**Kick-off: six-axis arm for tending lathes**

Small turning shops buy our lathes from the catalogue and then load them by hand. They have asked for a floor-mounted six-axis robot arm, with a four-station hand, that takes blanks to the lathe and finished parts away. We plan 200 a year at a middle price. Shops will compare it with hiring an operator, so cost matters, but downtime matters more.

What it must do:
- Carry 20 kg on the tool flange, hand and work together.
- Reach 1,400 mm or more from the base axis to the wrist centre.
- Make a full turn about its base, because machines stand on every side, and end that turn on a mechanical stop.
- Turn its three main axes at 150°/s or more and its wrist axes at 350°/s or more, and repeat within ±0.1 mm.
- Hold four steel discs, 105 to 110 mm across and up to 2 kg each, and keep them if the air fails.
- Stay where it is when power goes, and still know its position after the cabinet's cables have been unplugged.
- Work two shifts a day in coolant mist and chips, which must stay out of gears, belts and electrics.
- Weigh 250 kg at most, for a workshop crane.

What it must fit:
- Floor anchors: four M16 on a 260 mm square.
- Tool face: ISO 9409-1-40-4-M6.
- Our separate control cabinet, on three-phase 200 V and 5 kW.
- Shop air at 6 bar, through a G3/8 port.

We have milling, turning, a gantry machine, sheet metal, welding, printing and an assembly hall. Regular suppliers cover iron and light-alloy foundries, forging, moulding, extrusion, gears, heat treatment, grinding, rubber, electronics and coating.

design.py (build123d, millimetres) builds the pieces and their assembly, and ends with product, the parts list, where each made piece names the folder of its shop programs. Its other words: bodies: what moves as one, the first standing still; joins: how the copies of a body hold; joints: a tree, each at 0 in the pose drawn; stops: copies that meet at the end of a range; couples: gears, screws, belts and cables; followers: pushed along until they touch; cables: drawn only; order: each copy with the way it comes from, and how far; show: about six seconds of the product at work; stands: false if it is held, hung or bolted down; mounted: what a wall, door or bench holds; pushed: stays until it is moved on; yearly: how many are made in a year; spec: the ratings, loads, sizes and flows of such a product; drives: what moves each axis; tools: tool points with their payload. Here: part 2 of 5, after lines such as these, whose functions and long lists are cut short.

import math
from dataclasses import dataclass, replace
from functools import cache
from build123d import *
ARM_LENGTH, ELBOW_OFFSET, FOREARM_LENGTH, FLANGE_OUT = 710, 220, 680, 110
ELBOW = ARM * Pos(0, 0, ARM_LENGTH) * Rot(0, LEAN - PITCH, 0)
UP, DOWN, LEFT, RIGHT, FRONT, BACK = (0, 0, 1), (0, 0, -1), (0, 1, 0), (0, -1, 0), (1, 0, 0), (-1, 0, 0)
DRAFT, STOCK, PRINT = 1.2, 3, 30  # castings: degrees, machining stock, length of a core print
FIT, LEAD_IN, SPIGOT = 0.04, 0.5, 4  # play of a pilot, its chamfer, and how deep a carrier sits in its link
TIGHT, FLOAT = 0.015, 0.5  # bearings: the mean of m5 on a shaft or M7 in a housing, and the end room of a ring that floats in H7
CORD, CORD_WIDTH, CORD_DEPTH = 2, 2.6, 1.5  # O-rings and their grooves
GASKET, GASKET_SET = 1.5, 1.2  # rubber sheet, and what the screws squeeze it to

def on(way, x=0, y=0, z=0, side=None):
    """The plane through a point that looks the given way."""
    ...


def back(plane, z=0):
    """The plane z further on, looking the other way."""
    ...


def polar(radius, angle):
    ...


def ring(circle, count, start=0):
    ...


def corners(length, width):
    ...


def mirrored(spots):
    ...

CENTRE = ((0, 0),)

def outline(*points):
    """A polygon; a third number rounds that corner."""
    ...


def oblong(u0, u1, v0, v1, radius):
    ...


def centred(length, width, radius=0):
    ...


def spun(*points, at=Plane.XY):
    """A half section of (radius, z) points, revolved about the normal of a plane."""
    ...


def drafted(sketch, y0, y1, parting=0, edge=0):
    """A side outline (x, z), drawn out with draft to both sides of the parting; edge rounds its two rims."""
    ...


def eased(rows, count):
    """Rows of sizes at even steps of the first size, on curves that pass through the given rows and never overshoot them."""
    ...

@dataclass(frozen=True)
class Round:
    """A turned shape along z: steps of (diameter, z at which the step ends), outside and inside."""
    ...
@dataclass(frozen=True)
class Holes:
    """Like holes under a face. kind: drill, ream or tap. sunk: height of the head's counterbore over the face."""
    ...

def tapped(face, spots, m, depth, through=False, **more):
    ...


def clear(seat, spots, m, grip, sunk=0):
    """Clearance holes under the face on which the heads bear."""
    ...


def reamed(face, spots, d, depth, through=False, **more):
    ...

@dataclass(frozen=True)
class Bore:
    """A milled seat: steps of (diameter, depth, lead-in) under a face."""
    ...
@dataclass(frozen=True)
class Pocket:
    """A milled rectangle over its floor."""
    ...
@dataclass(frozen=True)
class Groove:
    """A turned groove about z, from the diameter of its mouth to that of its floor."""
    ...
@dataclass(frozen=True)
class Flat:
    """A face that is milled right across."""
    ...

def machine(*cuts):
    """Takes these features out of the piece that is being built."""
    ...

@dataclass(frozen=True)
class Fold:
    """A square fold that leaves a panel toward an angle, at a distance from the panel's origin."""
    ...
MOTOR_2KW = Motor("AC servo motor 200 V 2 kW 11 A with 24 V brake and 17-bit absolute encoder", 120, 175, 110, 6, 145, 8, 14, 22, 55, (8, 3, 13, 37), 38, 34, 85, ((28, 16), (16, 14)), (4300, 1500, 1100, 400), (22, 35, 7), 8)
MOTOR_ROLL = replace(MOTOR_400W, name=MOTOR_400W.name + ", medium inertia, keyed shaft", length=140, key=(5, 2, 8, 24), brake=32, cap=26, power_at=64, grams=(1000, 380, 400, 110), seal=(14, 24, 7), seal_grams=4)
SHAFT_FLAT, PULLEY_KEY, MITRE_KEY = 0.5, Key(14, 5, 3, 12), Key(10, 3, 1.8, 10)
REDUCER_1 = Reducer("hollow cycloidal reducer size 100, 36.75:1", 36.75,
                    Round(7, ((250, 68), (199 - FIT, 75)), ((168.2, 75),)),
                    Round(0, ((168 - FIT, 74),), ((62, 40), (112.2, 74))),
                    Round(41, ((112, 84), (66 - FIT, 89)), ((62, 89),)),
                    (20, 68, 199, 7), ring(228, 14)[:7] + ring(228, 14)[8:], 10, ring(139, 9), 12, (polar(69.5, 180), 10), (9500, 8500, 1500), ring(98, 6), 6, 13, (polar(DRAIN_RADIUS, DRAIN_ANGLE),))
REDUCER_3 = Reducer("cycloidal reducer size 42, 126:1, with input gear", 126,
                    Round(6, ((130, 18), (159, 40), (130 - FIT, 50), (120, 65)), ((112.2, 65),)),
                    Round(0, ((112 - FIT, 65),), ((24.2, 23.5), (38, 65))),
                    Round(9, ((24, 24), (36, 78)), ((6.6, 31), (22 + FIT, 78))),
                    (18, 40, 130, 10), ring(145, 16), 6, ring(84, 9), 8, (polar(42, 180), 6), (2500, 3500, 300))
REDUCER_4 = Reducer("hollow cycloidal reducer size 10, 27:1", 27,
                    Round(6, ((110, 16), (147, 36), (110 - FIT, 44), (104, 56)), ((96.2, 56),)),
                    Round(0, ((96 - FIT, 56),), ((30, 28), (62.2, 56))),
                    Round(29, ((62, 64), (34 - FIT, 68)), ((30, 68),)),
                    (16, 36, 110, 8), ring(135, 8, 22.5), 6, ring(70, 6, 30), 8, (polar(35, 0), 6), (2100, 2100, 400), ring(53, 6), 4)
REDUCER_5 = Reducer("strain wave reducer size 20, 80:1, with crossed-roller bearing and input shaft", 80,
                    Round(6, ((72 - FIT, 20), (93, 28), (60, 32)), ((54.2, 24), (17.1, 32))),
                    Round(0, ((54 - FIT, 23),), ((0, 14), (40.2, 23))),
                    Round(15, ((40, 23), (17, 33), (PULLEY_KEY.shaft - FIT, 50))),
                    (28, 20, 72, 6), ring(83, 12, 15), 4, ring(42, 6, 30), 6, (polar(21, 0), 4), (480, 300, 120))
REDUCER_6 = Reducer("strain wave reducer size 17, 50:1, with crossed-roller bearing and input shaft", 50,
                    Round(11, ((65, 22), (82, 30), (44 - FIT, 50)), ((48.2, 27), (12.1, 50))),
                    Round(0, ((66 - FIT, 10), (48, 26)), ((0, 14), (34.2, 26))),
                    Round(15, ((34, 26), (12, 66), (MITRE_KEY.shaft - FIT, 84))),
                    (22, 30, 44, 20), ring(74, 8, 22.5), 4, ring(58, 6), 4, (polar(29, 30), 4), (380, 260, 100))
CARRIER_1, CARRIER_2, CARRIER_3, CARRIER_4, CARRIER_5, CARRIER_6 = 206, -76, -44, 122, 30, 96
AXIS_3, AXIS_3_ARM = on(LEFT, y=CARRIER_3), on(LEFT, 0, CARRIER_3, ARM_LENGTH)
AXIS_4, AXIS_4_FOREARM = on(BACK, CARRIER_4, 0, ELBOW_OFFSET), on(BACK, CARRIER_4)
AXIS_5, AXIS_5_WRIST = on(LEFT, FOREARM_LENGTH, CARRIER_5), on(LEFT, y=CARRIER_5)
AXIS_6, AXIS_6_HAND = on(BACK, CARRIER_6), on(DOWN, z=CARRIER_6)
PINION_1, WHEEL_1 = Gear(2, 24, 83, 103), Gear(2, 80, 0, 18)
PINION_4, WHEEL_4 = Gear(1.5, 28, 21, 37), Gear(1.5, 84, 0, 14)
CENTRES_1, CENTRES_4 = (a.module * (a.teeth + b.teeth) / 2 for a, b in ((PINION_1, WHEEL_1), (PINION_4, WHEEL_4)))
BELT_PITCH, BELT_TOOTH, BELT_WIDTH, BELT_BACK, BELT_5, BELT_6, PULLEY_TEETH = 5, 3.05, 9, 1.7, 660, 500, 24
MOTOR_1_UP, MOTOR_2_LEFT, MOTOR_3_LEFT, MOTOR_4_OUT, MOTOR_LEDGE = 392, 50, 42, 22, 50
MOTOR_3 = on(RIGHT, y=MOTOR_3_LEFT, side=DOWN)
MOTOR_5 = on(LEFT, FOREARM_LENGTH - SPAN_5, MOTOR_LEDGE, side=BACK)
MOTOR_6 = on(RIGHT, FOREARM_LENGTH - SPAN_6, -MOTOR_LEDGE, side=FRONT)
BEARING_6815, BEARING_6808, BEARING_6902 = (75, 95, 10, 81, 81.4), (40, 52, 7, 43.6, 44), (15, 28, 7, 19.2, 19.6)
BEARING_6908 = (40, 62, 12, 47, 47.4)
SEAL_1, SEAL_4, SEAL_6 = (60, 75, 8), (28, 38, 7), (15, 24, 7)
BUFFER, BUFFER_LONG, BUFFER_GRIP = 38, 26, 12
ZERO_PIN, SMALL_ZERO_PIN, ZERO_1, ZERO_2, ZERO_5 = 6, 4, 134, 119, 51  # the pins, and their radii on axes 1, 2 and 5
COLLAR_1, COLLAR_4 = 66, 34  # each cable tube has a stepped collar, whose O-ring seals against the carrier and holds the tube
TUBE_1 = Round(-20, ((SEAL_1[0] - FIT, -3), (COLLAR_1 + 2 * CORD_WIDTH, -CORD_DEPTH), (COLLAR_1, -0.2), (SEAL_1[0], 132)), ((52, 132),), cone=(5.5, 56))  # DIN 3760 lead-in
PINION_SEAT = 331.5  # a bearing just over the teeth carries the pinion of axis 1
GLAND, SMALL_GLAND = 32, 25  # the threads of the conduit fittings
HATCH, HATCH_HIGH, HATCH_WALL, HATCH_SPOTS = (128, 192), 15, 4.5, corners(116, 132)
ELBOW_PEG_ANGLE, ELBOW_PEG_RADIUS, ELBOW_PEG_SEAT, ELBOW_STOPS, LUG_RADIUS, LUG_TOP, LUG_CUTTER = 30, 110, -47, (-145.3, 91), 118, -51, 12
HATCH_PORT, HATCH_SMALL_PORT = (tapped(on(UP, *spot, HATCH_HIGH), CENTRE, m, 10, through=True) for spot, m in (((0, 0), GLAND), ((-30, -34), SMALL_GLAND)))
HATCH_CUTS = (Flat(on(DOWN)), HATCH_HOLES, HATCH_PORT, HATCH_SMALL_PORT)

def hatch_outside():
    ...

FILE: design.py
@cache
def hatch_core():
    """The hollow, less the bosses of the two ports."""
    with BuildPart() as core:
        extrude(Plane.XY.offset(-PRINT / 2) * centred(HATCH[0] - 24, HATCH[1] - 10, 14), PRINT / 2 + HATCH_HIGH - HATCH_WALL, taper=8)
        fillet(core.edges().group_by(Axis.Z)[-1], 3)
        for boss in (HATCH_PORT, HATCH_SMALL_PORT):
            add(spun((0, -boss.depth), (boss.d / 2 + 5, -boss.depth, 2), (boss.d / 2 + 8, 0), (0, 0), at=boss.face), mode=Mode.SUBTRACT)
    return core.part


def make_hatch():
    with BuildPart() as hatch:
        add(hatch_outside())
        add(hatch_core(), mode=Mode.SUBTRACT)
        machine(*HATCH_CUTS)
    return hatch.part


# ---------------------------------------------------------------- elbow
ELBOW_DRUM, ELBOW_END, WEB_FAR, HOOD_LEFT, HOOD_TOP, HOOD_WALL = 88, -36, 24, 112, 100, 12
ROLL_BARREL, ROLL_BACK, ROLL_FRONT, BOX_PAD = 81, 34, 128, 82
PAD_HALF, TRUNK_FRONT, GEAR_ROOM = 44, 121, 134
# The trunk that carries the roll barrel, from its chin up: the height, its front, where its chamfer meets the flank, the flank, and the far side.
# The far side keeps in, below, for the buffer and the lower arm's lugs
TRUNK = ((54, 84, 62, 56, -22), (68, 92, 67, 64, -27), (81, 107, 75, 78, -36), (94, 119, 83, 94, -44), (106, TRUNK_FRONT, 88, 83, -46), (118, TRUNK_FRONT, 92, 77, -47), (142, TRUNK_FRONT, 95, 76, -58), (178, TRUNK_FRONT, 98, 76, -73), (214, TRUNK_FRONT, 98, 76, -76))
GEAR_4_OUT = CARRIER_4 - REDUCER_4.input.outside[0][1]
GEAR_ROOM_DEEP = GEAR_4_OUT + 3 - ROLL_BACK  # the room is bored to 3 mm past the centre gear, and 2.5 mm clear of its teeth
LID_LOW, LID_HALF = CENTRES_4 + 33, 44
LID_SPOTS = (*(polar(74, a) for a in (90, 30, 150, -30, 210)), (37.5, -96), (-37.5, -96))  # (y, z) about axis 4
LID_DOWELS, LID_SPIGOT = ring(148, 2), GEAR_ROOM - 0.3  # a dowel and a diamond pin locate the lid, its spigot only leads it in
BOX_SPOTS, BOX_AT = corners(70, 70), 80  # a 70 mm equipment pad


LID_SEAT = on(BACK, ROLL_BACK, 0, ELBOW_OFFSET)
ROLL_GREASE_FACE = on(FRONT, TRUNK_FRONT - 2, -10, ELBOW_OFFSET - CENTRES_4 - 14)
ROLL_GREASE = (Holes(ROLL_GREASE_FACE, CENTRE, 6.8, 54, above=2), tapped(ROLL_GREASE_FACE, CENTRE, 8, 12, sink=14, sunk=4))
ELBOW_GREASE = tapped(on(BACK, 2 - ELBOW_DRUM, 28), CENTRE, 8, 35, through=True, above=3)  # the inlet on the motor's side of reducer 3
ELBOW_PEG = polar(ELBOW_PEG_RADIUS, 90 - ELBOW_PEG_ANGLE)
ELBOW_PEG_HOLE = tapped(on(RIGHT, ELBOW_PEG[0], ELBOW_PEG_SEAT, ELBOW_PEG[1]), CENTRE, 12, 22, sink=BUFFER + 2, sunk=STOCK)
# For transport the whole robot hangs from one M16 eye, rated 700 kg, which stands upright over the centre of gravity at shoulder 0, elbow 60, bend 0.
# The eye is taken out before the robot runs, and its seat lies within the hood's outline, so that the conduits slide over it
LIFTING_ANGLE, LIFTING_RADIUS, LIFTING_HALF = 150, 105, 20
LIFTING_FACE = Plane((polar(LIFTING_RADIUS, LIFTING_ANGLE)[0], LIFTING_HALF, polar(LIFTING_RADIUS, LIFTING_ANGLE)[1]), x_dir=LEFT, z_dir=(polar(1, LIFTING_ANGLE)[0], 0, polar(1, LIFTING_ANGLE)[1]))
LIFTING_SEAT, LIFTING_HOLE = Pocket(LIFTING_FACE.shift_origin(LIFTING_FACE.origin + (0, -LIFTING_HALF / 2 - 2, 0)), 3 * LIFTING_HALF + 6, 90, 0.1, STOCK + 1), tapped(LIFTING_FACE, CENTRE, 16, 28)
ELBOW_ZEROS = (reamed(on(BACK, 1 - ELBOW_DRUM, ELBOW_END + 8), CENTRE, SMALL_ZERO_PIN, 7, through=True, above=2),
               reamed(on(RIGHT, ROLL_FRONT - 8, -ROLL_BARREL, ELBOW_OFFSET), CENTRE, SMALL_ZERO_PIN, 7, through=True, above=1))
BARREL_HOLES = tapped(on(LEFT, 76, ROLL_BARREL - 1, ELBOW_OFFSET + 6), ((0, -2), (4, 14)), 6, 8, above=2)
ELBOW_CUTS = (Bore(on(RIGHT, y=ELBOW_END - STOCK - 1), ((2 * ELBOW_DRUM + 2, STOCK + 1, 0),)), *REDUCER_3.case_seat(AXIS_3, CARRIER_3 + REDUCER_3.flange[1] - ELBOW_END, 15),
              Pocket(back(MOTOR_3), 126, 126, 11, STOCK + 1), *MOTOR_2KW.seat(MOTOR_3, 18),
              Flat(on(FRONT, ROLL_FRONT)), *REDUCER_4.case_seat(AXIS_4, ROLL_FRONT - CARRIER_4 + REDUCER_4.flange[1], 17),
              Pocket(on(BACK, ROLL_BACK, 0, ELBOW_OFFSET - LID_LOW + 109), 190, 220, 11, 8), Bore(LID_SEAT, ((GEAR_ROOM, GEAR_ROOM_DEEP, LEAD_IN),)),
              tapped(LID_SEAT, mirrored(LID_SPOTS), 5, 11), reamed(LID_SEAT, LID_DOWELS, 5, 8),
              Flat(on(UP, z=ELBOW_OFFSET + BOX_PAD)), tapped(on(UP, BOX_AT, 0, ELBOW_OFFSET + BOX_PAD), BOX_SPOTS, 6, 10),
              *ROLL_GREASE, ELBOW_GREASE, ELBOW_PEG_HOLE, LIFTING_SEAT, LIFTING_HOLE, *ELBOW_ZEROS, BARREL_HOLES)


def trunk_section(z, front, shoulder, flank, far):
    """The trunk from above: a narrow front between two wide chamfers, all corners rounded."""
    slope, nose, rear = math.tan(math.radians(DRAFT)), min(46, 0.6 * flank), ROLL_BACK - STOCK - 4.5
    return Plane.XY.offset(z) * outline((rear, 0), (rear - far * slope, far, 10), ((front + shoulder) / 2 - 14, far, 18), (front + 0.5 * far * slope, 0.5 * far, min(-0.6 * far, 22)), (front, 0),
                                        (front - nose * slope, nose, 22), (shoulder, flank, 20), (rear + flank * slope, flank, 14))


def hood_outline():
    """Round the front and the top of motor 3, and on past the pad of the lifting eye to the drum."""
    pad = [tuple((Rot(0, 0, LIFTING_ANGLE) * Pos(LIFTING_RADIUS + STOCK, v)).position)[:2] for v in (-LIFTING_HALF - 9, LIFTING_HALF + 9)]
    return outline((ELBOW_DRUM + 1.5, -68, 15), (ELBOW_DRUM + 1.5, HOOD_TOP + 1, 22), (-56, HOOD_TOP + 1, 30), (*pad[0], 30), (*pad[1], 15), (-60, -10, 20), (30, -68, 20))


def rim(faces):
    """The edges round a run of faces."""
    edges = [edge for face in faces for edge in face.edges()]
    return [edge for edge in edges if edges.count(edge) == 1]


@cache
def elbow_outside():
    rear, front, r, top, w = ROLL_BACK - STOCK - 2, ROLL_FRONT + STOCK + 2, ELBOW_DRUM, BOX_PAD + STOCK, HOOD_WALL
    with BuildPart() as barrel:
        # the roll barrel, which sweeps up into the equipment pad
        with BuildSketch(on(FRONT, rear - 20, 0, ELBOW_OFFSET)) as section:
            Circle(ROLL_BARREL)
            add(outline((PAD_HALF + 17, 40), (PAD_HALF + 1, top, 6), (0, top + 1), (-PAD_HALF - 1, top, 6), (-PAD_HALF - 17, 40)))
            fillet(section.vertices().filter_by(lambda v: abs(math.hypot(v.X, v.Y) - ROLL_BARREL) < 0.01 and v.Y > 40), 40)
        extrude(amount=front - rear + 40)
        loft([trunk_section(*row) for row in eased(TRUNK, 27)])
        fillet(barrel.edges(Select.NEW), 10)
        add(drafted(outline((rear, 0), (front, 0), (front, ELBOW_OFFSET + top + 20), (rear, ELBOW_OFFSET + top + 20)), -HOOD_LEFT, HOOD_LEFT), mode=Mode.INTERSECT)
        with BuildPart(mode=Mode.SUBTRACT) as groove:
            extrude(on(LEFT, 70, ROLL_BARREL + 1, 150) * oblong(-11, 11, -34, 34, 10), -13, taper=15)
            fillet(groove.edges().group_by(Axis.Y)[0], 4)
    with BuildPart() as hood:
        # the hood over motor 3, cut away toward the bottom, and the web behind it
        add(drafted(hood_outline(), 0, HOOD_LEFT + 1))
        extrude(Plane.YZ * outline((MOTOR_3_LEFT - 6, -76), (HOOD_LEFT, 10, 30), (HOOD_LEFT, 130), (HOOD_LEFT + 9, 130), (HOOD_LEFT + 9, -76)), 120, both=True, mode=Mode.SUBTRACT)
        fillet(rim(hood.faces().filter_by(lambda face: face.normal_at().Y > 0.3)), 8)
        add(drafted(hood_outline(), -WEB_FAR, 0, edge=14))
    with BuildPart() as elbow:
        add([hood.part, barrel.part])
        extrude(Plane.XZ.offset(2 - MOTOR_3_LEFT) * outline((r - w - 2, -90), (r - w - 2, HOOD_TOP - w - 5, 20), (-44, HOOD_TOP - w - 5, 18), (-78, 44), (-113, 64), (-130, -90)), -HOOD_LEFT, taper=-DRAFT, mode=Mode.SUBTRACT)
        add(spun((0, ELBOW_END - STOCK), (r - 1, ELBOW_END - STOCK), (r, 0), (r - 1, MOTOR_3_LEFT + STOCK, 4), (0, MOTOR_3_LEFT + STOCK), at=on(LEFT)))
        # the boss of the buffer
        add(spun((0, 0), (BUFFER / 2 + 4, 0), (BUFFER / 2, STOCK - ELBOW_PEG_SEAT), (0, STOCK - ELBOW_PEG_SEAT), at=on(RIGHT, ELBOW_PEG[0], 0, ELBOW_PEG[1])))
    return elbow.part


@cache
def elbow_cores():
    """The rooms of reducers 3 and 4, the second with the pocket of the pinion."""
    seat_3, seat_4 = CARRIER_3 + REDUCER_3.flange[1] - STOCK, CARRIER_4 - REDUCER_4.flange[1] + STOCK
    room_3 = spun((0, ELBOW_END - PRINT), (78, ELBOW_END - PRINT), (77.5, seat_3), (62.5, seat_3), (62, 26, 3), (52, 26), (52, MOTOR_3_LEFT + PRINT), (0, MOTOR_3_LEFT + PRINT), at=on(LEFT))
    with BuildPart() as room_4:
        add(spun((0, ROLL_BACK - PRINT), (GEAR_ROOM / 2 - STOCK, ROLL_BACK - PRINT), (GEAR_ROOM / 2 - STOCK, 63, 2), (53, 63), (53, seat_4), (72, seat_4), (72, ROLL_FRONT + PRINT), (0, ROLL_FRONT + PRINT),
                 at=on(FRONT, z=ELBOW_OFFSET)))
        add(spun((0, ROLL_BACK - PRINT), (26, ROLL_BACK - PRINT), (25.5, 68, 3), (0, 68), at=on(FRONT, z=ELBOW_OFFSET - CENTRES_4)))
    return room_3, room_4.part


def make_elbow_housing():
    with BuildPart() as elbow:
        add(elbow_outside())
        add(elbow_cores(), mode=Mode.SUBTRACT)
        machine(*ELBOW_CUTS)
    return elbow.part


# The lid of the roll gears carries motor 4, a bearing and a seal. Its outer face lies on z = 0
# Its joint face is sealed with liquid gasket, which is left undrawn
LID = on(FRONT, MOTOR_4_OUT, 0, ELBOW_OFFSET)
LID_THICK = ROLL_BACK - MOTOR_4_OUT
LID_TOP = LID_THICK + 5
SEAL_4_DEEP = BEARING_6808[2] + FLOAT + 1
LID_GREASE = tapped(on(DOWN), ((0, -52),), 8, LID_TOP, through=True)
LID_MOTOR = on(UP, 0, -CENTRES_4)
LID_SCREWS = clear(on(DOWN, z=5.5), mirrored(LID_SPOTS), 5, LID_THICK - 5.5, sunk=5.5)
LINER_SPOTS = ring(66, 2)
LINER_THREADS = tapped(on(DOWN), LINER_SPOTS, 4, 8)
LID_CUTS = (Bore(on(UP, z=LID_TOP), ((BEARING_6808[1], BEARING_6808[2] + FLOAT, LEAD_IN), (46, SEAL_4_DEEP, 0), (SEAL_4[1], SEAL_4_DEEP + SEAL_4[2], LEAD_IN), (31, LID_TOP, 0))),
            Bore(back(LID_MOTOR), ((MOTOR_ROLL.pilot + 2 * CORD_WIDTH, CORD_DEPTH, 0), (MOTOR_ROLL.pilot, LID_TOP, LEAD_IN))),
            tapped(back(LID_MOTOR), MOTOR_ROLL.spots(), 5, 7.5), LID_SCREWS, LID_GREASE, LINER_THREADS, reamed(on(UP, z=LID_THICK), LID_DOWELS, 5, LID_THICK, through=True))


def lid_outline():
    """A pear: the barrel's round, and a narrower one under motor 4."""
    with BuildSketch() as lid:
        Circle(ROLL_BARREL)
        add(outline((-LID_HALF + 2, -LID_LOW, 16), (LID_HALF - 2, -LID_LOW, 16), (LID_HALF + 20, -30), (-LID_HALF - 20, -30)))
        fillet(lid.vertices().filter_by(lambda v: abs(math.hypot(v.X, v.Y) - ROLL_BARREL) < 0.01 and v.Y < -30), 30)
    return lid.sketch


def make_gear_lid():
    with BuildPart() as lid:
        extrude(lid_outline(), LID_THICK)
        with BuildSketch(Plane.XY.offset(LID_THICK)):
            Circle(LID_SPIGOT / 2)
        extrude(amount=LID_TOP - LID_THICK)
        chamfer(lid.edges().group_by(Axis.Z)[-1], LEAD_IN)
        machine(*LID_CUTS)
    return lid.part


# The cable cover behind axis 4 is a tub that hangs under the box. Its origin is on axis 4, and a window in its front opens the liner and the lid's grease plug.
# A bead of sealant round the window fills the 1 to 4 mm to the gear lid, and is left undrawn
DUCT_FRONT, DUCT_BACK, DUCT_HALF, DUCT_LOW, DUCT_WALL, DUCT_RIM = MOTOR_4_OUT - 1, -107, 75, 50, 4.5, 6
DUCT_PLAN, DUCT_KEEL, DUCT_WINDOW = 55, 36, (96, 96)  # the radii of its rear corners and of its bottom edge
DUCT_SPOTS = tuple((x, y) for x in (-56, 6) for y in (-DUCT_HALF - 10, DUCT_HALF + 10))
DUCT_SCREWS = clear(on(DOWN, z=BOX_PAD - DUCT_RIM), DUCT_SPOTS, 4, DUCT_RIM)
DUCT_INLET = tapped(on(RIGHT, -22, -DUCT_HALF - 1, 22), CENTRE, GLAND, 10, through=True, sink=GLAND + 6, sunk=STOCK)
DUCT_OUTLET = Holes(on(DOWN, -46, 44, -DUCT_LOW - 1), CENTRE, 20, 18)  # for the leads of motor 4
DUCT_CUTS = (Flat(on(UP, z=BOX_PAD)), DUCT_SCREWS, DUCT_INLET, DUCT_OUTLET)


def duct_plan(z, inset, front):
    return Plane.XY.offset(z) * outline((front, inset - DUCT_HALF), (front, DUCT_HALF - inset), (DUCT_BACK + inset, DUCT_HALF - inset, DUCT_PLAN - inset), (DUCT_BACK + inset, inset - DUCT_HALF, DUCT_PLAN - inset))


def duct_tub(wall, top):
    """Its skin, or with a wall the room inside. The sides lean in, and the front, which lies on the gear lid, has only its draft."""
    lean, ahead = 3, DUCT_FRONT + 40
    with BuildPart() as tub:
        extrude(duct_plan(top, wall - (top - BOX_PAD) * math.tan(math.radians(lean)), ahead), wall - DUCT_LOW - top, taper=lean)
        fillet(tub.edges().group_by(Axis.Z)[0].filter_by(lambda edge: edge.center().X < DUCT_FRONT), DUCT_KEEL - wall)
        split(bisect_by=Plane((DUCT_FRONT - wall, 0, BOX_PAD), z_dir=(-1, 0, math.tan(math.radians(DRAFT)))))
        fillet(tub.faces().sort_by(Axis.X)[-1].edges().filter_by(lambda edge: edge.center().Z < BOX_PAD - 1), 8 - wall)
    return tub.part


@cache
def duct_outside():
    inlet = DUCT_INLET.face.origin
    with BuildPart() as duct:
        add(duct_tub(0, BOX_PAD))
        extrude(Plane.XY.offset(BOX_PAD + STOCK) * outline((DUCT_FRONT + 0.5, -DUCT_HALF - 18, 8), (DUCT_FRONT + 0.5, DUCT_HALF + 18, 8), (DUCT_BACK - 5, DUCT_HALF + 18, DUCT_PLAN + 10),
                                                           (DUCT_BACK - 5, -DUCT_HALF - 18, DUCT_PLAN + 10)), -DUCT_RIM - STOCK, taper=3)
        # the pad of the gland, which runs up to the rim, and the boss of the outlet
        pad = Plane(inlet + (0, 0.5 - STOCK, 0), x_dir=FRONT, z_dir=(0, -1, -math.tan(math.radians(DRAFT))))
        extrude(pad * outline((-21, -21, 20), (21, -21, 20), (23, BOX_PAD - 2 - inlet.Z), (-23, BOX_PAD - 2 - inlet.Z)), -12)
        add(spun((0, 0), (14, 0, 2), (16, -24), (0, -24), at=DUCT_OUTLET.face))
    return duct.part


@cache
def duct_core():
    with BuildPart() as core:
        add(duct_tub(DUCT_WALL, BOX_PAD + PRINT))
        extrude(on(FRONT, DUCT_FRONT, 0, 12) * centred(*DUCT_WINDOW, 22), -16)
    return core.part


def make_cable_cover():
    with BuildPart() as duct:
        add(duct_outside())
        add(duct_core(), mode=Mode.SUBTRACT)
        machine(*DUCT_CUTS)
    return duct.part


# ---------------------------------------------------------------- forearm
TUBE_BACK, TUBE_FRONT, TUBE, TUBE_END, COLLAR = CARRIER_4 - SPIGOT, 308, 68, 62, 80
TUBE_WALL, TUBE_FLANGE, TUBE_MOUTH = 9, 22, 44  # the flange for the fork lies inside the tube
FORK_HALF, FORK_HIGH, FORK_GAP, FORK_SLOT, FORK_WALL = 62, 64, 44, 552, 8
FORK_CROWN, CROWN_HALF, CROWN_RADIUS, FORK_FULL, COVER_BACK = 74, 34, 45, 342, 336
FORK_SPOTS, FORK_DOWELS = corners(68, 78), ring(104, 2)  # the fork's screws go in from its motor bay
BAY, BAY_HALF = (346, 543, 35), 42  # the motor bay's side windows: from, to, half height; and its half width
PLATE, PLATE_SPOTS = (72, 96, 6), corners(44, 83)  # the motor plates
COVER_SPOTS = (*((x, z) for x in (372, 512, 648) for z in (55, -55)), (FOREARM_LENGTH + 55, 0))
CHEEK = CARRIER_5 + REDUCER_5.flange[1]
CLIPS, CLIP_LEFT = (352, 464), 34
TUBE_4 = Round(-3, ((COLLAR_4 + 2 * CORD_WIDTH, -CORD_DEPTH), (COLLAR_4, -0.2), (SEAL_4[0], 102)), ((22, 102),), cone=(4, 25))  # DIN 3760 lead-in

TUBE_SCREWS = REDUCER_4.carrier_screws(AXIS_4_FOREARM, 16, sunk=4)
FORK_SCREWS = clear(on(FRONT, BAY[0]), FORK_SPOTS, 8, BAY[0] - TUBE_FRONT)
TUBE_ZERO = reamed(on(RIGHT, ROLL_FRONT + 6.5, 1 - COLLAR), CENTRE, SMALL_ZERO_PIN, 6, above=2, run_on=0)
TUBE_CUTS = (Flat(on(BACK, TUBE_BACK)), Flat(on(FRONT, TUBE_FRONT)), *REDUCER_4.carrier_seat(AXIS_4_FOREARM, (COLLAR_4 + 2 * CORD_WIDTH + 0.2, SPIGOT + 3, 0)),
             TUBE_SCREWS, TUBE_ZERO, tapped(on(FRONT, TUBE_FRONT), FORK_SPOTS, 8, TUBE_FLANGE - 3), reamed(on(FRONT, TUBE_FRONT), FORK_DOWELS, 6, 9))


@cache
def tube_outside():
    rear, collar, front = TUBE_BACK - STOCK, ROLL_FRONT + 2, TUBE_FRONT + STOCK
    with BuildPart() as tube:
        add(spun((0, rear - 3), (TUBE, rear - 3), (TUBE + 1, collar + 0.5), (COLLAR, collar + 1.5), (COLLAR, collar + 9, 4), (TUBE, 151, 4), (TUBE - 2, 240, 600), (TUBE_END, TUBE_FRONT), (TUBE_END, front + 3), (0, front + 3), at=on(FRONT)))
        add(drafted(oblong(rear - 1.5, front + 1.5, -90, 90, 1), -90, 90), mode=Mode.INTERSECT)
    return tube.part


@cache
def tube_core():
    floor, flange = CARRIER_4 + 18, TUBE_FRONT - TUBE_FLANGE - 4
    return spun((0, TUBE_BACK - PRINT), (14, TUBE_BACK - PRINT), (14, floor), (TUBE - TUBE_WALL, floor, 8), (TUBE - TUBE_WALL - 2, 240, 200), (TUBE_END - TUBE_WALL + 2, flange - 4, 5), (TUBE_MOUTH, flange, 3),
                (TUBE_MOUTH, TUBE_FRONT + PRINT), (0, TUBE_FRONT + PRINT), at=on(FRONT))


def make_forearm_tube():
    with BuildPart() as tube:
        add(tube_outside())
        add(tube_core(), mode=Mode.SUBTRACT)
        machine(*TUBE_CUTS)
    return tube.part


def cheek_cuts(way, motor, spots):
    """One side of the fork: its face, the seat on axis 5, the motor plate's ledge, the cover's threads, and the seat of two of the screws that hold the fork."""
    side = way[1]
    cheek = on(way, FOREARM_LENGTH, side * FORK_HALF)
    ledge = on(way, motor.origin.X, side * MOTOR_LEDGE)
    return (Pocket(on(way, COVER_BACK + 250, side * FORK_HALF), 500, 200, 1, STOCK + 1), Bore(cheek, ((94, FORK_HALF - CHEEK, LEAD_IN), (REDUCER_5.flange[2], FORK_HALF - FORK_GAP + 1, LEAD_IN))),
            tapped(cheek.offset(CHEEK - FORK_HALF), spots, 4, CHEEK - FORK_GAP, through=True),
            Pocket(ledge, PLATE[0] + 8, PLATE[1] + 2, 6, FORK_HALF - MOTOR_LEDGE), tapped(ledge, PLATE_SPOTS, 4, MOTOR_LEDGE - BAY_HALF + 0.5, through=True),
            tapped(on(way, y=side * FORK_HALF), COVER_SPOTS, 4, 9), Pocket(on(way, BAY[0] + 6, side * (FORK_SPOTS[0][0] - 9)), 12, 2 * FORK_SPOTS[0][1] + 26, 5.99, FORK_HALF))


CAP_SPOTS = ring(83, 6, 30)
CLIP_SEAT = FORK_CROWN - 4
CLIP_HOLES = tapped(on(UP, 0, CLIP_LEFT, CLIP_SEAT), tuple((x, 0) for x in CLIPS), 5, 8)
CLIP_FLATS = tuple(Pocket(on(LEFT, x, CLIP_LEFT - 12, CLIP_SEAT + 6), 34, 12, 5.99, FORK_HALF) for x in CLIPS)
FORK_MOUTH = Bore(on(BACK, TUBE_FRONT), ((76, 12, LEAD_IN),))  # for the grommet that holds the wrist's leads
FORK_ZERO = reamed(on(RIGHT, FOREARM_LENGTH - ZERO_5, -FORK_HALF), CENTRE, SMALL_ZERO_PIN, FORK_HALF - FORK_GAP, through=True)
ZERO_PLUG = Round(-8, ((SMALL_ZERO_PIN + 0.4, 0), (SMALL_ZERO_PIN + 3, 3)))  # it closes that hole from under the belt cover, and is pulled to zero axis 5

FORK_CUTS = (*cheek_cuts(LEFT, MOTOR_5, REDUCER_5.case_spots), *cheek_cuts(RIGHT, MOTOR_6, CAP_SPOTS), Flat(on(BACK, TUBE_FRONT)),
             FORK_SCREWS, reamed(on(BACK, TUBE_FRONT), FORK_DOWELS, 6, 9), *CLIP_FLATS, CLIP_HOLES, FORK_MOUTH, FORK_ZERO)


def fork_side(rear, grow=0):
    """The outline of a cheek: nearly square behind, round about axis 5."""
    with BuildSketch() as side:
        add(outline((rear, -FORK_HIGH - grow, 18 + grow), (FOREARM_LENGTH, -FORK_HIGH - grow), (FOREARM_LENGTH, FORK_HIGH + grow), (rear, FORK_HIGH + grow, 18 + grow)))
        with Locations((FOREARM_LENGTH, 0)):
            Circle(FORK_HIGH + grow)
    return side.sketch


def fork_section():
    """Across the fork: its back and belly are crowned, and chamfered toward the cheeks."""
    drop = CROWN_HALF * math.tan(math.radians(DRAFT))
    half = ((FORK_HALF + STOCK, FORK_HIGH - 1, 3), (CROWN_HALF, FORK_CROWN - drop, CROWN_RADIUS))
    top = (*half, (0, FORK_CROWN), *((-y, z, r) for y, z, r in half[::-1]))
    return outline(*top, *((-y, -z, *r) for y, z, *r in top))


def toward_round(section, radius, share):
    """A section that has gone this share of the way to a circle."""
    moved = lambda p: p + (p.normalized() * radius - p) * share
    return Face(Wire([Edge.make_three_point_arc(*(moved(edge @ t) for t in (0, 0.5, 1))) for edge in section.wire().order_edges()])) if share else section.face()


@cache
def fork_outside():
    section, rear = fork_section(), TUBE_FRONT - STOCK - 1.5
    with BuildPart() as fork:
        extrude(on(FRONT, FORK_FULL) * section, FOREARM_LENGTH - FORK_FULL)
        with BuildSketch(on(FRONT, FOREARM_LENGTH)):
            add(section)
            split(bisect_by=Plane.ZX)
        revolve(axis=Axis((FOREARM_LENGTH, 0, 0), LEFT), revolution_arc=180)
        # the root, which flows into the round of the tube
        loft([on(FRONT, FORK_FULL - (FORK_FULL - TUBE_FRONT) * t) * toward_round(section, TUBE_END, t * t * (2.5 - 1.5 * t)) for t in (k / 6 for k in range(7))])
        with BuildPart():
            extrude(on(BACK, TUBE_FRONT) * toward_round(section, TUBE_END, 1), 2 * STOCK)
            add(drafted(oblong(rear, FORK_FULL, -90, 90, 1), -90, 90), mode=Mode.INTERSECT)
    return fork.part


@cache
def fork_cores():
    """The motor bay with its windows and cable hole, and the slot between the cheeks."""
    rear, high = BAY[0] + STOCK, FORK_CROWN - FORK_WALL - 1
    with BuildPart() as bay:
        add(drafted(oblong(rear - 0.5, FORK_SLOT - 7, -high, high, 12), -BAY_HALF, BAY_HALF, edge=10))
        add(drafted(oblong(rear - 1, BAY[1] + 1.5, -BAY[2] - 1.5, BAY[2] + 1.5, 8), -FORK_HALF - PRINT, FORK_HALF + PRINT))
        add(spun((0, TUBE_FRONT - PRINT), (35, TUBE_FRONT - PRINT), (35, rear + 4), (0, rear + 4), at=on(FRONT)))
    with BuildPart() as slot:
        extrude(oblong(FORK_SLOT, FOREARM_LENGTH + FORK_CROWN + PRINT, -FORK_GAP, FORK_GAP, 12), FORK_CROWN + PRINT, both=True)
        add(spun((0, -FORK_HALF - PRINT), (32, -FORK_HALF - PRINT), (33, 0), (32, FORK_HALF + PRINT), (0, FORK_HALF + PRINT), at=on(LEFT, FOREARM_LENGTH)))
    return bay.part, slot.part


def make_fork():
    with BuildPart() as fork:
        add(fork_outside())
        add(fork_cores(), mode=Mode.SUBTRACT)
        machine(*FORK_CUTS)
    return fork.part


# A belt cover lies on z = 0, with x along the forearm.
COVER_RIM, COVER_CHAMFER, COVER_HIGH, COVER_WALL, BULGE, BULGE_HALF = 10, 15, 25, 4, (356, 728), 44
COVER_SCREWS = clear(on(UP, z=5), COVER_SPOTS, 4, 5, sunk=COVER_RIM)
COVER_CUTS = (Flat(on(DOWN)), COVER_SCREWS)


def stadium(x0, x1, half, z):
    return Plane.XY.offset(z) * oblong(x0, x1, -half, half, half - 4)


@cache
def cover_outside():
    with BuildPart() as cover:
        extrude(Plane.XY.offset(-STOCK) * fork_side(COVER_BACK + 1, 0.5), COVER_RIM + STOCK, taper=COVER_CHAMFER)
        fillet(cover.edges().group_by(Axis.Z)[-1], 6)
        with BuildPart() as bulge:
            loft([stadium(BULGE[0], BULGE[1] + 2, BULGE_HALF + 1, COVER_RIM - 1), stadium(BULGE[0] + 8, BULGE[1] - 18, BULGE_HALF - 4, COVER_HIGH)], ruled=True)
            fillet(bulge.edges().group_by(Axis.Z)[-1], 8)
        fillet(cover.faces().filter_by_position(Axis.Z, COVER_RIM - 0.01, COVER_RIM + 0.01).filter_by(Plane.XY)[0].inner_wires()[0].edges(), 4)
    return cover.part


@cache
def cover_core():
    with BuildPart() as core:
        loft([stadium(BULGE[0] - 2, BULGE[1], BULGE_HALF + 4, -PRINT / 2), stadium(BULGE[0], BULGE[1] - 1, BULGE_HALF + 3, COVER_RIM - 5)], ruled=True)
        loft([stadium(BULGE[0] + 4, BULGE[1] - 2, BULGE_HALF - 3, COVER_RIM - 6), stadium(BULGE[0] + 12, BULGE[1] - 21, BULGE_HALF - 9, COVER_HIGH - COVER_WALL)], ruled=True)
    return core.part


def make_belt_cover():
    with BuildPart() as cover:
        add(cover_outside())
        add(cover_core(), mode=Mode.SUBTRACT)
        machine(*COVER_CUTS)
    return cover.part


COVER_GASKET_HOLES = clear(on(UP, z=GASKET), COVER_SPOTS, 4, GASKET)


def cover_gasket_outline():
    with BuildSketch() as gasket:
        add(fork_side(COVER_BACK + 2, -0.5))
        add(fork_side(BAY[0], -12), mode=Mode.SUBTRACT)
    return gasket.sketch


def make_cover_gasket():
    return make_sheet(Plane.XY, cover_gasket_outline(), GASKET, cuts=(COVER_GASKET_HOLES,))


# ---------------------------------------------------------------- wrist
WRIST_DRUM, WRIST_HALF, NECK, NECK_END = 56, FORK_GAP - 3, 41, CARRIER_6 - REDUCER_6.flange[1]
TRUNNION_SEAT, TRUNNION_PILOT, TRUNNION_SPOTS = 31, 54, ring(62, 6, 30)
MITRE_MODULE, MITRE_TEETH, MITRE_FACE, MITRE_BACK, MITRE_HUB, MITRE_BORE = 1.5, 20, 6, 30, 26, MITRE_KEY.shaft

WRIST_SCREWS = REDUCER_5.carrier_screws(AXIS_5_WRIST, 8, sunk=0)
# An O-ring round the carrier's rim, outside the screws and the dowel, closes the mitre gears' grease room
HUB_PILOT_5, HUB_SPIGOT_5 = round(REDUCER_5.carrier.outside[0][0]), 5
HUB_GROOVE_5 = Bore(AXIS_5_WRIST.offset(CORD_WIDTH), ((HUB_PILOT_5 + 2 * CORD_DEPTH, CORD_WIDTH, 0),))
WRIST_GREASE = tuple(tapped(on(toward, *(Vector(toward) * (WRIST_DRUM - 1))), CENTRE, 8, WRIST_DRUM - 26, through=True, above=2) for toward in (BACK, DOWN))  # inlet and outlet
WRIST_ZEROS = (reamed(on(RIGHT, -ZERO_5, 3 - WRIST_HALF), CENTRE, SMALL_ZERO_PIN, 6, above=3, tip=180), Holes(on(DOWN, NECK_END - 5, 0, 1 - NECK), CENTRE, 3, 2, through=False, above=2))
WRIST_CLIP_HOLE = tapped(on(UP, 54, 0, NECK - 2), CENTRE, 5, 7, sink=22, sunk=4)
WRIST_CUTS = (Bore(on(LEFT, y=WRIST_HALF), ((75, WRIST_HALF - CARRIER_5 - HUB_SPIGOT_5, 0), (HUB_PILOT_5, WRIST_HALF - CARRIER_5, LEAD_IN)), above=1),
              Bore(on(RIGHT, y=-WRIST_HALF), ((71, WRIST_HALF - TRUNNION_SEAT, 0), (TRUNNION_PILOT, WRIST_HALF + CARRIER_5 - 8, LEAD_IN)), above=1),
              WRIST_SCREWS, reamed(AXIS_5_WRIST, (REDUCER_5.dowel[0],), REDUCER_5.dowel[1], 5), tapped(on(RIGHT, y=-TRUNNION_SEAT), TRUNNION_SPOTS, 4, 8),
              Flat(on(FRONT, NECK_END)), *REDUCER_6.case_seat(AXIS_6, 0, 9), HUB_GROOVE_5, *WRIST_GREASE, *WRIST_ZEROS, WRIST_CLIP_HOLE)


@cache
def wrist_outside():
    with BuildPart() as wrist:
        add(spun((0, -WRIST_HALF), (WRIST_DRUM - 1, -WRIST_HALF, 8), (WRIST_DRUM, 0), (WRIST_DRUM - 1, WRIST_HALF, 8), (0, WRIST_HALF), at=on(LEFT)))
        add(spun((0, 10), (NECK - 1, 10), (NECK - 0.2, NECK_END + STOCK), (0, NECK_END + STOCK + 2), at=on(FRONT)))
    return wrist.part


@cache
def wrist_core():
    with BuildPart() as core:
        add(spun((0, -WRIST_HALF - PRINT), (24, -WRIST_HALF - PRINT), (24, CARRIER_5 - 11), (10, CARRIER_5 - 11), (10, WRIST_HALF + PRINT), (0, WRIST_HALF + PRINT), at=on(LEFT)))
        add(spun((0, 0), (18.5, 0), (18.5, NECK_END + PRINT), (0, NECK_END + PRINT), at=on(FRONT)))
    return core.part


def make_wrist_body():
    with BuildPart() as wrist:
        add(wrist_outside())
        add(wrist_core(), mode=Mode.SUBTRACT)
        machine(*WRIST_CUTS)
    return wrist.part


# ---------------------------------------------------------------- turned pieces of the wrist
TRUNNION_AT, CAP_AT, SHAFT_AT, PULLEY_AT = 27, FORK_GAP, 11, 63  # how far each starts from the forearm's middle
TRUNNION = Round(-1.5, ((TRUNNION_PILOT - FIT, TRUNNION_SEAT - TRUNNION_AT), (70, 11), (43, 20), (BEARING_6808[0] + TIGHT, PULLEY_AT - TRUNNION_AT)),
                 ((BEARING_6902[1] - TIGHT, 12), (SEAL_6[1], 21), (21.5, 29), (BEARING_6902[1] - TIGHT, PULLEY_AT - TRUNNION_AT)))
TRUNNION_GROOVE = Groove(TRUNNION_PILOT, TRUNNION_PILOT - 2 * CORD_DEPTH, 0, CORD_WIDTH)
TRUNNION_SCREWS = clear(on(UP, z=11), TRUNNION_SPOTS, 4, 7)
# The cap has play in the fork. Its bearing centres it on the wrist's true axis before its screws are tightened.
CAP_PLAY = 0.4
BEARING_CAP = Round(0, ((REDUCER_5.flange[2] - CAP_PLAY, CHEEK - CAP_AT), (93, 14)), ((BEARING_6808[1], 10 + FLOAT), (49, 14)))
CAP_SCREWS = clear(on(UP, z=14), CAP_SPOTS, 4, 8)
CROSS_SHAFT = Round(0, ((MITRE_BORE - FIT, MITRE_BACK - SHAFT_AT), (19, 21), (BEARING_6902[0], 51.5), (PULLEY_KEY.shaft - FIT, 69)))
# Keys carry the torque of pulleys and mitre gears; a set screw on a flat, opposite the key, keeps each hub on its shoulder.
MITRE_SCREW_AT, PULLEY_SCREW_AT, PULLEY_LONG = 23, 9, 15
SHAFT_FLATS = (Pocket(on(FRONT, MITRE_BORE / 2 - SHAFT_FLAT, 0, 12), 30, 8, 3.2, 2), Pocket(on(FRONT, 7 - SHAFT_FLAT, 0, 61), 30, 8, 3.2, 2))
SHAFT_KEYSEATS = (MITRE_KEY.seat(MITRE_SCREW_AT - SHAFT_AT), PULLEY_KEY.seat(PULLEY_AT + PULLEY_LONG / 2 - SHAFT_AT))

PULLEY_TIP = round(PULLEY_TEETH * BELT_PITCH / math.pi - 1.14, 2)  # HTD 5M
GROOVE_RADIUS, GROOVE_DEEP, GROOVE_FLANK, GROOVE_TIP, TEETH_FROM, TEETH_TO = 1.6, 2.16, 6, 0.5, 3.5, PULLEY_LONG
# A pulley has one flange. The motor's is turned round, so that the two guide their belt between them.
BELT_TRACK = BELT_WIDTH + 1.5
MOTOR_PULLEY_END = PULLEY_AT + 2 * TEETH_FROM + BELT_TRACK - MOTOR_LEDGE
MOTOR_NECK, SPACER = 17, (PULLEY_KEY.shaft + 0.1, 20, 10)  # a motor's shoulder, and the ring between that and its pulley
MOTOR_SHOULDER = MOTOR_PULLEY_END - PULLEY_LONG - SPACER[2]
PULLEY = Round(0, ((18, 2), (43, TEETH_FROM), (PULLEY_TIP, TEETH_TO)), ((PULLEY_KEY.shaft, TEETH_TO),), 0.3)
PULLEY_THREAD = tapped(on(FRONT, PULLEY_TIP / 2, 0, PULLEY_SCREW_AT), CENTRE, 4, PULLEY_TIP / 2 - 6, through=True)


def make_turned(shape, *cuts):
    with BuildPart() as piece:
        revolve(shape.section(), Axis.Z)
        machine(*cuts)
    return piece.part


def make_trunnion():
    return make_turned(TRUNNION, TRUNNION_GROOVE, TRUNNION_SCREWS)


def make_bearing_cap():
    return make_turned(BEARING_CAP, CAP_SCREWS)


def make_cross_shaft():
    return make_turned(CROSS_SHAFT, *SHAFT_FLATS, *SHAFT_KEYSEATS)


def make_base_cable_tube():
    return make_turned(TUBE_1)


def make_roll_cable_tube():
    return make_turned(TUBE_4)


# A liner on the gear lid stands still inside the roll tube, and its trumpet turns the leads in
LINER_BORE, LINER_LONG, LINER_MOUTH, LINER_EAR = 18, 121, 12, 5
LINER_SCREWS = clear(on(DOWN, z=-LINER_EAR), LINER_SPOTS, 4, LINER_EAR)


def make_cable_liner():
    r, outside, rim, recess = LINER_BORE / 2, (TUBE_4.inside[0][0] - 1) / 2, LINER_BORE / 2 + LINER_MOUTH + 3, SEAL_4[0] / 2 + 1
    with BuildPart() as liner:
        with BuildSketch():
            SlotOverall(80, 14)
            Circle(recess + 2, mode=Mode.SUBTRACT)
        extrude(amount=-LINER_EAR)
        add(spun((r, LINER_LONG, 0.7), (r, -LINER_EAR - LINER_MOUTH, LINER_MOUTH), (rim, -LINER_EAR - LINER_MOUTH, 2), (rim, 0), (recess, 0), (recess, -4), (outside, -4), (outside, LINER_LONG, 0.7)))
        machine(LINER_SCREWS)
    return liner.part


def groove_side():
    """Half an HTD 5M groove about +x: the centre of its round floor, the way square to its flank, and the centre of its tip's round."""
    floor, along, across = Vector(PULLEY_TIP / 2 - GROOVE_DEEP + GROOVE_RADIUS, 0), Vector(polar(1, GROOVE_FLANK)), Vector(polar(1, GROOVE_FLANK + 90))
    beside_flank = floor + across * (GROOVE_RADIUS + GROOVE_TIP)
    rise = math.sqrt((PULLEY_TIP / 2 - GROOVE_TIP) ** 2 - beside_flank.dot(across) ** 2) - beside_flank.dot(along)
    return floor, across, beside_flank + along * rise


def groove_outline():
    floor, across, tip = groove_side()
    rim = tip.normalized() * (PULLEY_TIP / 2)
    with BuildSketch() as groove:
        with BuildLine():
            RadiusArc(floor - (GROOVE_RADIUS, 0), floor + across * GROOVE_RADIUS, GROOVE_RADIUS)
            Line(floor + across * GROOVE_RADIUS, tip - across * GROOVE_TIP)
            RadiusArc(tip - across * GROOVE_TIP, rim, -GROOVE_TIP)
            Polyline(rim, rim + (1, 0), (rim.X + 1, 0))
            mirror(about=Plane.XZ)
        make_face()
    return groove.sketch


def cut_hub_keyway(key, z0, z1):
    extrude(Plane.XY.offset(z0) * outline((0, key.side / 2), (-key.reach, key.side / 2), (-key.reach, -key.side / 2), (0, -key.side / 2)), z1 - z0, mode=Mode.SUBTRACT)


def make_pulley():
    groove = groove_outline()
    with BuildPart() as pulley:
        revolve(PULLEY.section(), Axis.Z)
        with BuildSketch(Plane.XY.offset(TEETH_FROM)):
            with PolarLocations(0, PULLEY_TEETH):
                add(groove)
        extrude(amount=TEETH_TO - TEETH_FROM, mode=Mode.SUBTRACT)
        cut_hub_keyway(PULLEY_KEY, 0, PULLEY_LONG)
        machine(PULLEY_THREAD)
    return pulley.part


# ---------------------------------------------------------------- gears
PINION_JOURNAL = MOTOR_1_UP - PINION_SEAT + FLOAT
HOB_ROOM = Groove(44, 42, PINION_1.z0 - 6, PINION_1.z0)
PINION_1_BLANK = Round(8, ((38, PINION_JOURNAL), (BEARING_6908[0] + TIGHT, PINION_JOURNAL + BEARING_6908[2]), (HOB_ROOM.mouth, PINION_1.z0), (PINION_1.tip, PINION_1.z1)), ((MOTOR_2KW.shaft, MOTOR_2KW.shaft_long), (6.6, 95), (11, PINION_1.z1)))
PINION_4_BLANK = Round(6, ((26, PINION_4.z0), (PINION_4.tip, PINION_4.z1)), ((MOTOR_ROLL.shaft, MOTOR_ROLL.shaft_long), (5.5, PINION_4.z1)))
WHEEL_1_BLANK = Round(0, ((WHEEL_1.tip, WHEEL_1.z1), (80, 27), (BEARING_6815[0] + TIGHT, 37)), ((66, 37),))
WHEEL_4_BLANK = Round(0, ((WHEEL_4.tip, WHEEL_4.z1), (43, 19), (BEARING_6808[0] + TIGHT, 26)), ((34, 26),))
WHEEL_1_SCREWS = clear(on(UP, z=WHEEL_1.z1), REDUCER_1.input_spots, REDUCER_1.input_m, WHEEL_1.z1)
WHEEL_4_SCREWS = clear(on(UP, z=WHEEL_4.z1), REDUCER_4.input_spots, REDUCER_4.input_m, WHEEL_4.z1)


def half_tooth(module, teeth, backlash, radius):
    """Half the angle that an involute tooth covers at this radius, in degrees."""
    involute = lambda a: math.tan(a) - a
    pitch, pressure = module * teeth / 2, math.radians(20)
    here = math.acos(min(1, pitch * math.cos(pressure) / radius))
    return math.degrees((math.pi * module / 2 - backlash) / (2 * pitch) + involute(pressure) - involute(here))


def gap_outline(gear):
    """The room between two teeth, about +x."""
    m, pitch = gear.module, gear.module * gear.teeth / 2
    half = lambda radius: 180 / gear.teeth - half_tooth(m, gear.teeth, gear.backlash, radius)
    flank = [(pitch + m * k, half(pitch + m * k)) for k in (-0.8, -0.5, -0.2, 0.2, 0.6, 1.1)]
    root = [(pitch - 1.25 * m, 0), (pitch - 1.2 * m, 0.55 * flank[0][1])]
    with BuildSketch() as gap:
        with BuildLine():
            for side in (1, -1):
                Spline([polar(r, side * a) for r, a in flank])
            Spline([polar(r, side * a) for side, (r, a) in ((-1, flank[0]), (-1, root[1]), (1, root[0]), (1, root[1]), (1, flank[0]))])
            Polyline(polar(flank[-1][0], -flank[-1][1]), (pitch + 2 * m, 0), polar(*flank[-1]))
        make_face()
    return gap.sketch


def keyway(motor, start):
    """DIN 6885 keyway for this motor's key: width, reach from the axis, from, to."""
    return motor.key[0], motor.shaft / 2 + motor.key[1] + 0.3, start, motor.key[3] + 2


def keyway_relief(motor):
    """The groove in a blind bore in which the slotting tool runs out and breaks its chip."""
    _, reach, _, end = keyway(motor, 0)
    return Groove(motor.shaft, math.ceil(2 * reach + 1.5), end, end + 3)


def cut_keyway(width, reach, z0, z1):
    extrude(Plane.XY.offset(z0) * outline((0, -width / 2), (reach, -width / 2), (reach, width / 2), (0, width / 2)), z1 - z0, mode=Mode.SUBTRACT)


def make_gear(blank, gear, *cuts, motor=None):
    gap = gap_outline(gear)
    with BuildPart() as wheel:
        revolve(blank.section(), Axis.Z)
        with BuildSketch(Plane.XY.offset(gear.z0)):
            with PolarLocations(0, gear.teeth, 180 / gear.teeth):
                add(gap)
        extrude(amount=gear.z1 - gear.z0, mode=Mode.SUBTRACT)
        if motor:
            cut_keyway(*keyway(motor, blank.start))
            machine(keyway_relief(motor))
        machine(*cuts)
    return wheel.part


def make_base_pinion():
    return make_gear(PINION_1_BLANK, PINION_1, HOB_ROOM, motor=MOTOR_2KW)


def make_roll_pinion():
    return make_gear(PINION_4_BLANK, PINION_4, motor=MOTOR_ROLL)


def make_base_centre_gear():
    return make_gear(WHEEL_1_BLANK, WHEEL_1, WHEEL_1_SCREWS)


def make_roll_centre_gear():
    return make_gear(WHEEL_4_BLANK, WHEEL_4, WHEEL_4_SCREWS)


# ---------------------------------------------------------------- hand
# The tool face is ISO 9409-1-40-4-M6.
TOOL_SPOTS, TOOL_DOWEL, TOOL_PILOT = ring(40, 4, 45), ((20, 0),), 50
TOOL_RIM = FLANGE_OUT - 6 - 4  # the M4 heads on the rim leave 6 mm of the pilot free
TOOL_FLANGE = Round(CARRIER_6 - 3, ((72, TOOL_RIM), (TOOL_PILOT - FIT, FLANGE_OUT)), ((66, CARRIER_6), (10, FLANGE_OUT - 6), (25, FLANGE_OUT)))
FLANGE_SCREWS = clear(on(UP, z=TOOL_RIM), REDUCER_6.carrier_spots, 4, TOOL_RIM - CARRIER_6)
FLANGE_CUTS = (FLANGE_SCREWS, tapped(on(UP, z=FLANGE_OUT), TOOL_SPOTS, 6, FLANGE_OUT - CARRIER_6, through=True), reamed(on(UP, z=FLANGE_OUT), TOOL_DOWEL, 6, 7, run_on=0),
               reamed(on(UP, z=TOOL_RIM), mirrored(REDUCER_6.dowel[:1]), REDUCER_6.dowel[1], TOOL_RIM - CARRIER_6, through=True),
               Holes(on(RIGHT, 0, -36, CARRIER_6 + 1), CENTRE, 3, 2, through=False))  # the last is the zero hole of axis 6
CROSS_AT, CROSS_THICK, CROSS_ARM, CROSS_BLEND, STATIONS = 152, 20, 66, 24, 118
ADAPTER = Round(FLANGE_OUT - 3, ((72, CROSS_AT), (26 - FIT, CROSS_AT + 4)), ((TOOL_PILOT, FLANGE_OUT), (14, CROSS_AT + 4)))
HAND_CLIP_ANGLE, HAND_CLIP_AT = 225, 140  # between two stations, at the back
HAND_CLIP_HOLE = tapped(Plane((*polar(34.5, HAND_CLIP_ANGLE), HAND_CLIP_AT), x_dir=UP, z_dir=polar(1, HAND_CLIP_ANGLE)), CENTRE, 5, 7.5, sink=22, sunk=2)
ADAPTER_CUTS = (clear(on(UP, z=CROSS_AT), TOOL_SPOTS, 6, CROSS_AT - FLANGE_OUT),
                reamed(on(UP, z=CROSS_AT), TOOL_DOWEL, 6, 7, run_on=0), reamed(on(DOWN, z=FLANGE_OUT), TOOL_DOWEL, 6, 7, run_on=0), HAND_CLIP_HOLE)
GRIPPER, GRIPPER_HIGH, GRIPPER_PILOT, GRIPPER_SPOTS, JAW_STROKE = 60, 42, 20, ring(44, 3, 60), 3
STATION_PLACES = [Rot(0, 0, 90 * k) * Pos(STATIONS, 0) for k in range(4)]
HAND_SCREWS = clear(on(UP, z=9), TOOL_SPOTS, 6, 9, sunk=CROSS_THICK - 9)
SWITCH_BOX, SWITCH_BOX_SPOTS = (72, 72, 38), ring(50, 2, 90)
SWITCH_BOX_THREADS = tapped(on(UP, z=CROSS_THICK), SWITCH_BOX_SPOTS, 4, 9)
CROSS_POCKETS = tuple(Pocket(Plane(Rot(0, 0, 90 * k) * on(DOWN, 63, 0, CROSS_THICK - 5).location), 46, CROSS_ARM - 14, 8, CROSS_THICK - 5) for k in range(4))  # they lighten the arms
GRIPPER_SCREWS = clear(on(DOWN, z=6), tuple(tuple((p * Pos(u, v)).position)[:2] for p in STATION_PLACES for u, v in GRIPPER_SPOTS), 5, CROSS_THICK - 6, sunk=6)
CROSS_CUTS = (Bore(on(DOWN), ((26, 5, LEAD_IN),)), HAND_SCREWS, GRIPPER_SCREWS, reamed(on(DOWN), TOOL_DOWEL, 6, 8),
              *(Bore(on(UP, *polar(STATIONS, 90 * k), CROSS_THICK), ((GRIPPER_PILOT, 3, LEAD_IN),)) for k in range(4)), SWITCH_BOX_THREADS, *CROSS_POCKETS)
JAW, JAW_TOP, JAW_SPOTS = 10, 48, ((16, 0), (27, 0))
FINGER, FINGER_WIDE, FINGER_THICK, FINGER_STEP, FINGER_GROOVE = (10, 70), 18, 16, (54, 6), 2
FINGER_SCREWS = clear(on(UP, z=9), JAW_SPOTS, 4, 9 - FINGER_GROOVE, sunk=FINGER_THICK - 9)


def make_tool_flange():
    return make_turned(TOOL_FLANGE, *FLANGE_CUTS)


def make_adapter():
    return make_turned(ADAPTER, *ADAPTER_CUTS)


def cross_outline():
    with BuildSketch() as cross:
        with PolarLocations(0, 2, angular_range=180):
            SlotCenterToCenter(2 * STATIONS, CROSS_ARM)
        fillet(cross.vertices().sort_by_distance((0, 0, 0))[:4], CROSS_BLEND)
    return cross.sketch


def make_cross_plate():
    with BuildPart() as plate:
        extrude(cross_outline(), CROSS_THICK)
        machine(*CROSS_CUTS)
    return plate.part


def finger_outline(start):
    half = FINGER_WIDE / 2
    return outline((start, -half, 2), (FINGER[1], -half, half - 1), (FINGER[1], half, half - 1), (start, half, 2))


def make_finger():
    """A groove sits over the gripper's jaw; the step at the tip takes the work, and its ribs press through the film of coolant."""
    with BuildPart() as finger:
        extrude(finger_outline(FINGER[0]), FINGER_THICK)
        extrude(finger_outline(FINGER_STEP[0]), FINGER_THICK + FINGER_STEP[1])
        machine(FINGER_SLOT, FINGER_SCREWS, *SERRATIONS)
    return finger.part


FINGER_SLOT = Pocket(on(DOWN, 18, 0, FINGER_GROOVE), 38, JAW + 0.1, 3.2, FINGER_GROOVE)
SERRATIONS = tuple(Pocket(on(BACK, FINGER_STEP[0] + 0.6, 0, FINGER_THICK + z), 30, 1, 0.1, 2) for z in (1.6, 3.4))

# ---------------------------------------------------------------- sheet metal
THIN, FLOOR_THICK, FLOOR_PLAY = 1.5, 8, 1.2
BOX, BOX_OUT, BOX_CORNER = (260, 270, 198), 16, 12
BOX_PLACE = ELBOW * Pos(BOX_OUT, 0, ELBOW_OFFSET + BOX_PAD)
BOX_FLAT = tuple(size - 2 * (BOX_CORNER + THIN) for size in BOX[:2])
WALL_HIGH, SEAM = BOX[2] - THIN, 0.2
WALL_PANEL = on(BACK, BOX[0] / 2, 0, WALL_HIGH / 2)
WALL_FOLDS = tuple(Fold(a, BOX_FLAT[1] / 2, WALL_HIGH, BOX_FLAT[0], (Fold(0, BOX_FLAT[0], WALL_HIGH, (BOX_FLAT[1] - SEAM) / 2),)) for a in (0, 180))
BIG_PORT, SMALL_PORT = 60, GLAND + 0.5
BOX_PORTS = (Holes(on(FRONT, BOX[0] / 2, 0, 110), CENTRE, BIG_PORT, THIN), Holes(on(LEFT, 96, BOX[1] / 2, 44), CENTRE, SMALL_PORT, THIN), Holes(on(LEFT, 7, BOX[1] / 2, 88), CENTRE, SMALL_PORT, THIN))
WALL_SPOTS = ((-90, 0), (90, 0))  # the box's screws, at the back and on the right
WALL_SCREWS = (clear(on(BACK, -BOX[0] / 2, 0, FLOOR_THICK / 2), WALL_SPOTS, 4, THIN), clear(on(RIGHT, 0, -BOX[1] / 2, FLOOR_THICK / 2), WALL_SPOTS, 4, THIN))
# The wall rests in three notches on ears of the floor, and a lid in the top opens the valves and their board
EAR, EARS = 16, ((BACK, -106), (BACK, 106), (FRONT, -30))
WALL_NOTCHES = tuple(Pocket(on(toward, toward[0] * (BOX[0] / 2 - THIN), y, FLOOR_THICK / 2 - 1), EAR + 1, FLOOR_THICK + 2, 0.1, THIN) for toward, y in EARS)
BOX_LID, BOX_WINDOW = (244, 254), (214, 224)
BOX_LID_SPOTS = tuple((u * (BOX_LID[0] - 16) / 2, v * (BOX_LID[1] - 16) / 2) for u in (-1, 0, 1) for v in (-1, 0, 1) if u or v)
BOX_NUT_HOLES, BOX_LID_SCREWS = Holes(on(UP, z=THIN), BOX_LID_SPOTS, 5.4, THIN), clear(on(UP, z=THIN), BOX_LID_SPOTS, 4, THIN)
# The hand's conduit is locked in a clip on the floor, and lies more than a full turn round the inside of the box before it leaves by the port.
# Axes 4 and 5 draw up to 220 mm out, which closes the turn from R 106 to R 78, and the conduit's own spring opens it again
SLACK, SLACK_FROM, SLACK_TURN, SLACK_RISE = 106, 215, 420, 72
BOX_CLIP_HOLE = tapped(on(UP, *polar(SLACK, SLACK_FROM), FLOOR_THICK, side=(*polar(1, SLACK_FROM + 90), 0)), CENTRE, 5, FLOOR_THICK, through=True)
VALVES_AT, VALVE_SPOTS = (-62, 73), ((-38, 0), (38, 0))
VALVE_PORTS, VALVE_TOP = tuple((16 * (k // 2) - 24, 24 * (k % 2) - 12) for k in range(8)), 54
VALVE_INLET, VALVE_SWITCH, SILENCER = (68, 4, 10), (66, -18, 10), (-52, 0, 10)
VALVE_BOARD, VALVE_BOARD_AT = (80, 54), (30, -88)
BATTERY_BOARD, BATTERY_BOARD_AT, BOARD_THICK, BOARD_EDGE = (146, 50), (0, -35), 1.6, 4


def board_spots(size):
    """At the corners, and in the middle of a long board."""
    return corners(size[0] - 2 * BOARD_EDGE, size[1] - 2 * BOARD_EDGE) + ring(size[1] - 2 * BOARD_EDGE, 2, 90) * (size[0] > 100)


FLOOR_SCREWS = clear(on(UP, BOX_AT - BOX_OUT, 0, FLOOR_THICK), BOX_SPOTS, 6, FLOOR_THICK)
FLOOR_POSTS = tapped(on(UP, *VALVE_BOARD_AT, FLOOR_THICK), board_spots(VALVE_BOARD), 3, FLOOR_THICK, through=True)
FLOOR_CUTS = (FLOOR_SCREWS, FLOOR_POSTS, tapped(on(UP, -BOX_OUT, 0, FLOOR_THICK), DUCT_SPOTS, 4, FLOOR_THICK, through=True),
              tapped(on(UP, *VALVES_AT, FLOOR_THICK), VALVE_SPOTS, 4, FLOOR_THICK, through=True), BOX_CLIP_HOLE,
              *(tapped(h.face.offset(-THIN), h.spots, 4, 9) for h in WALL_SCREWS))
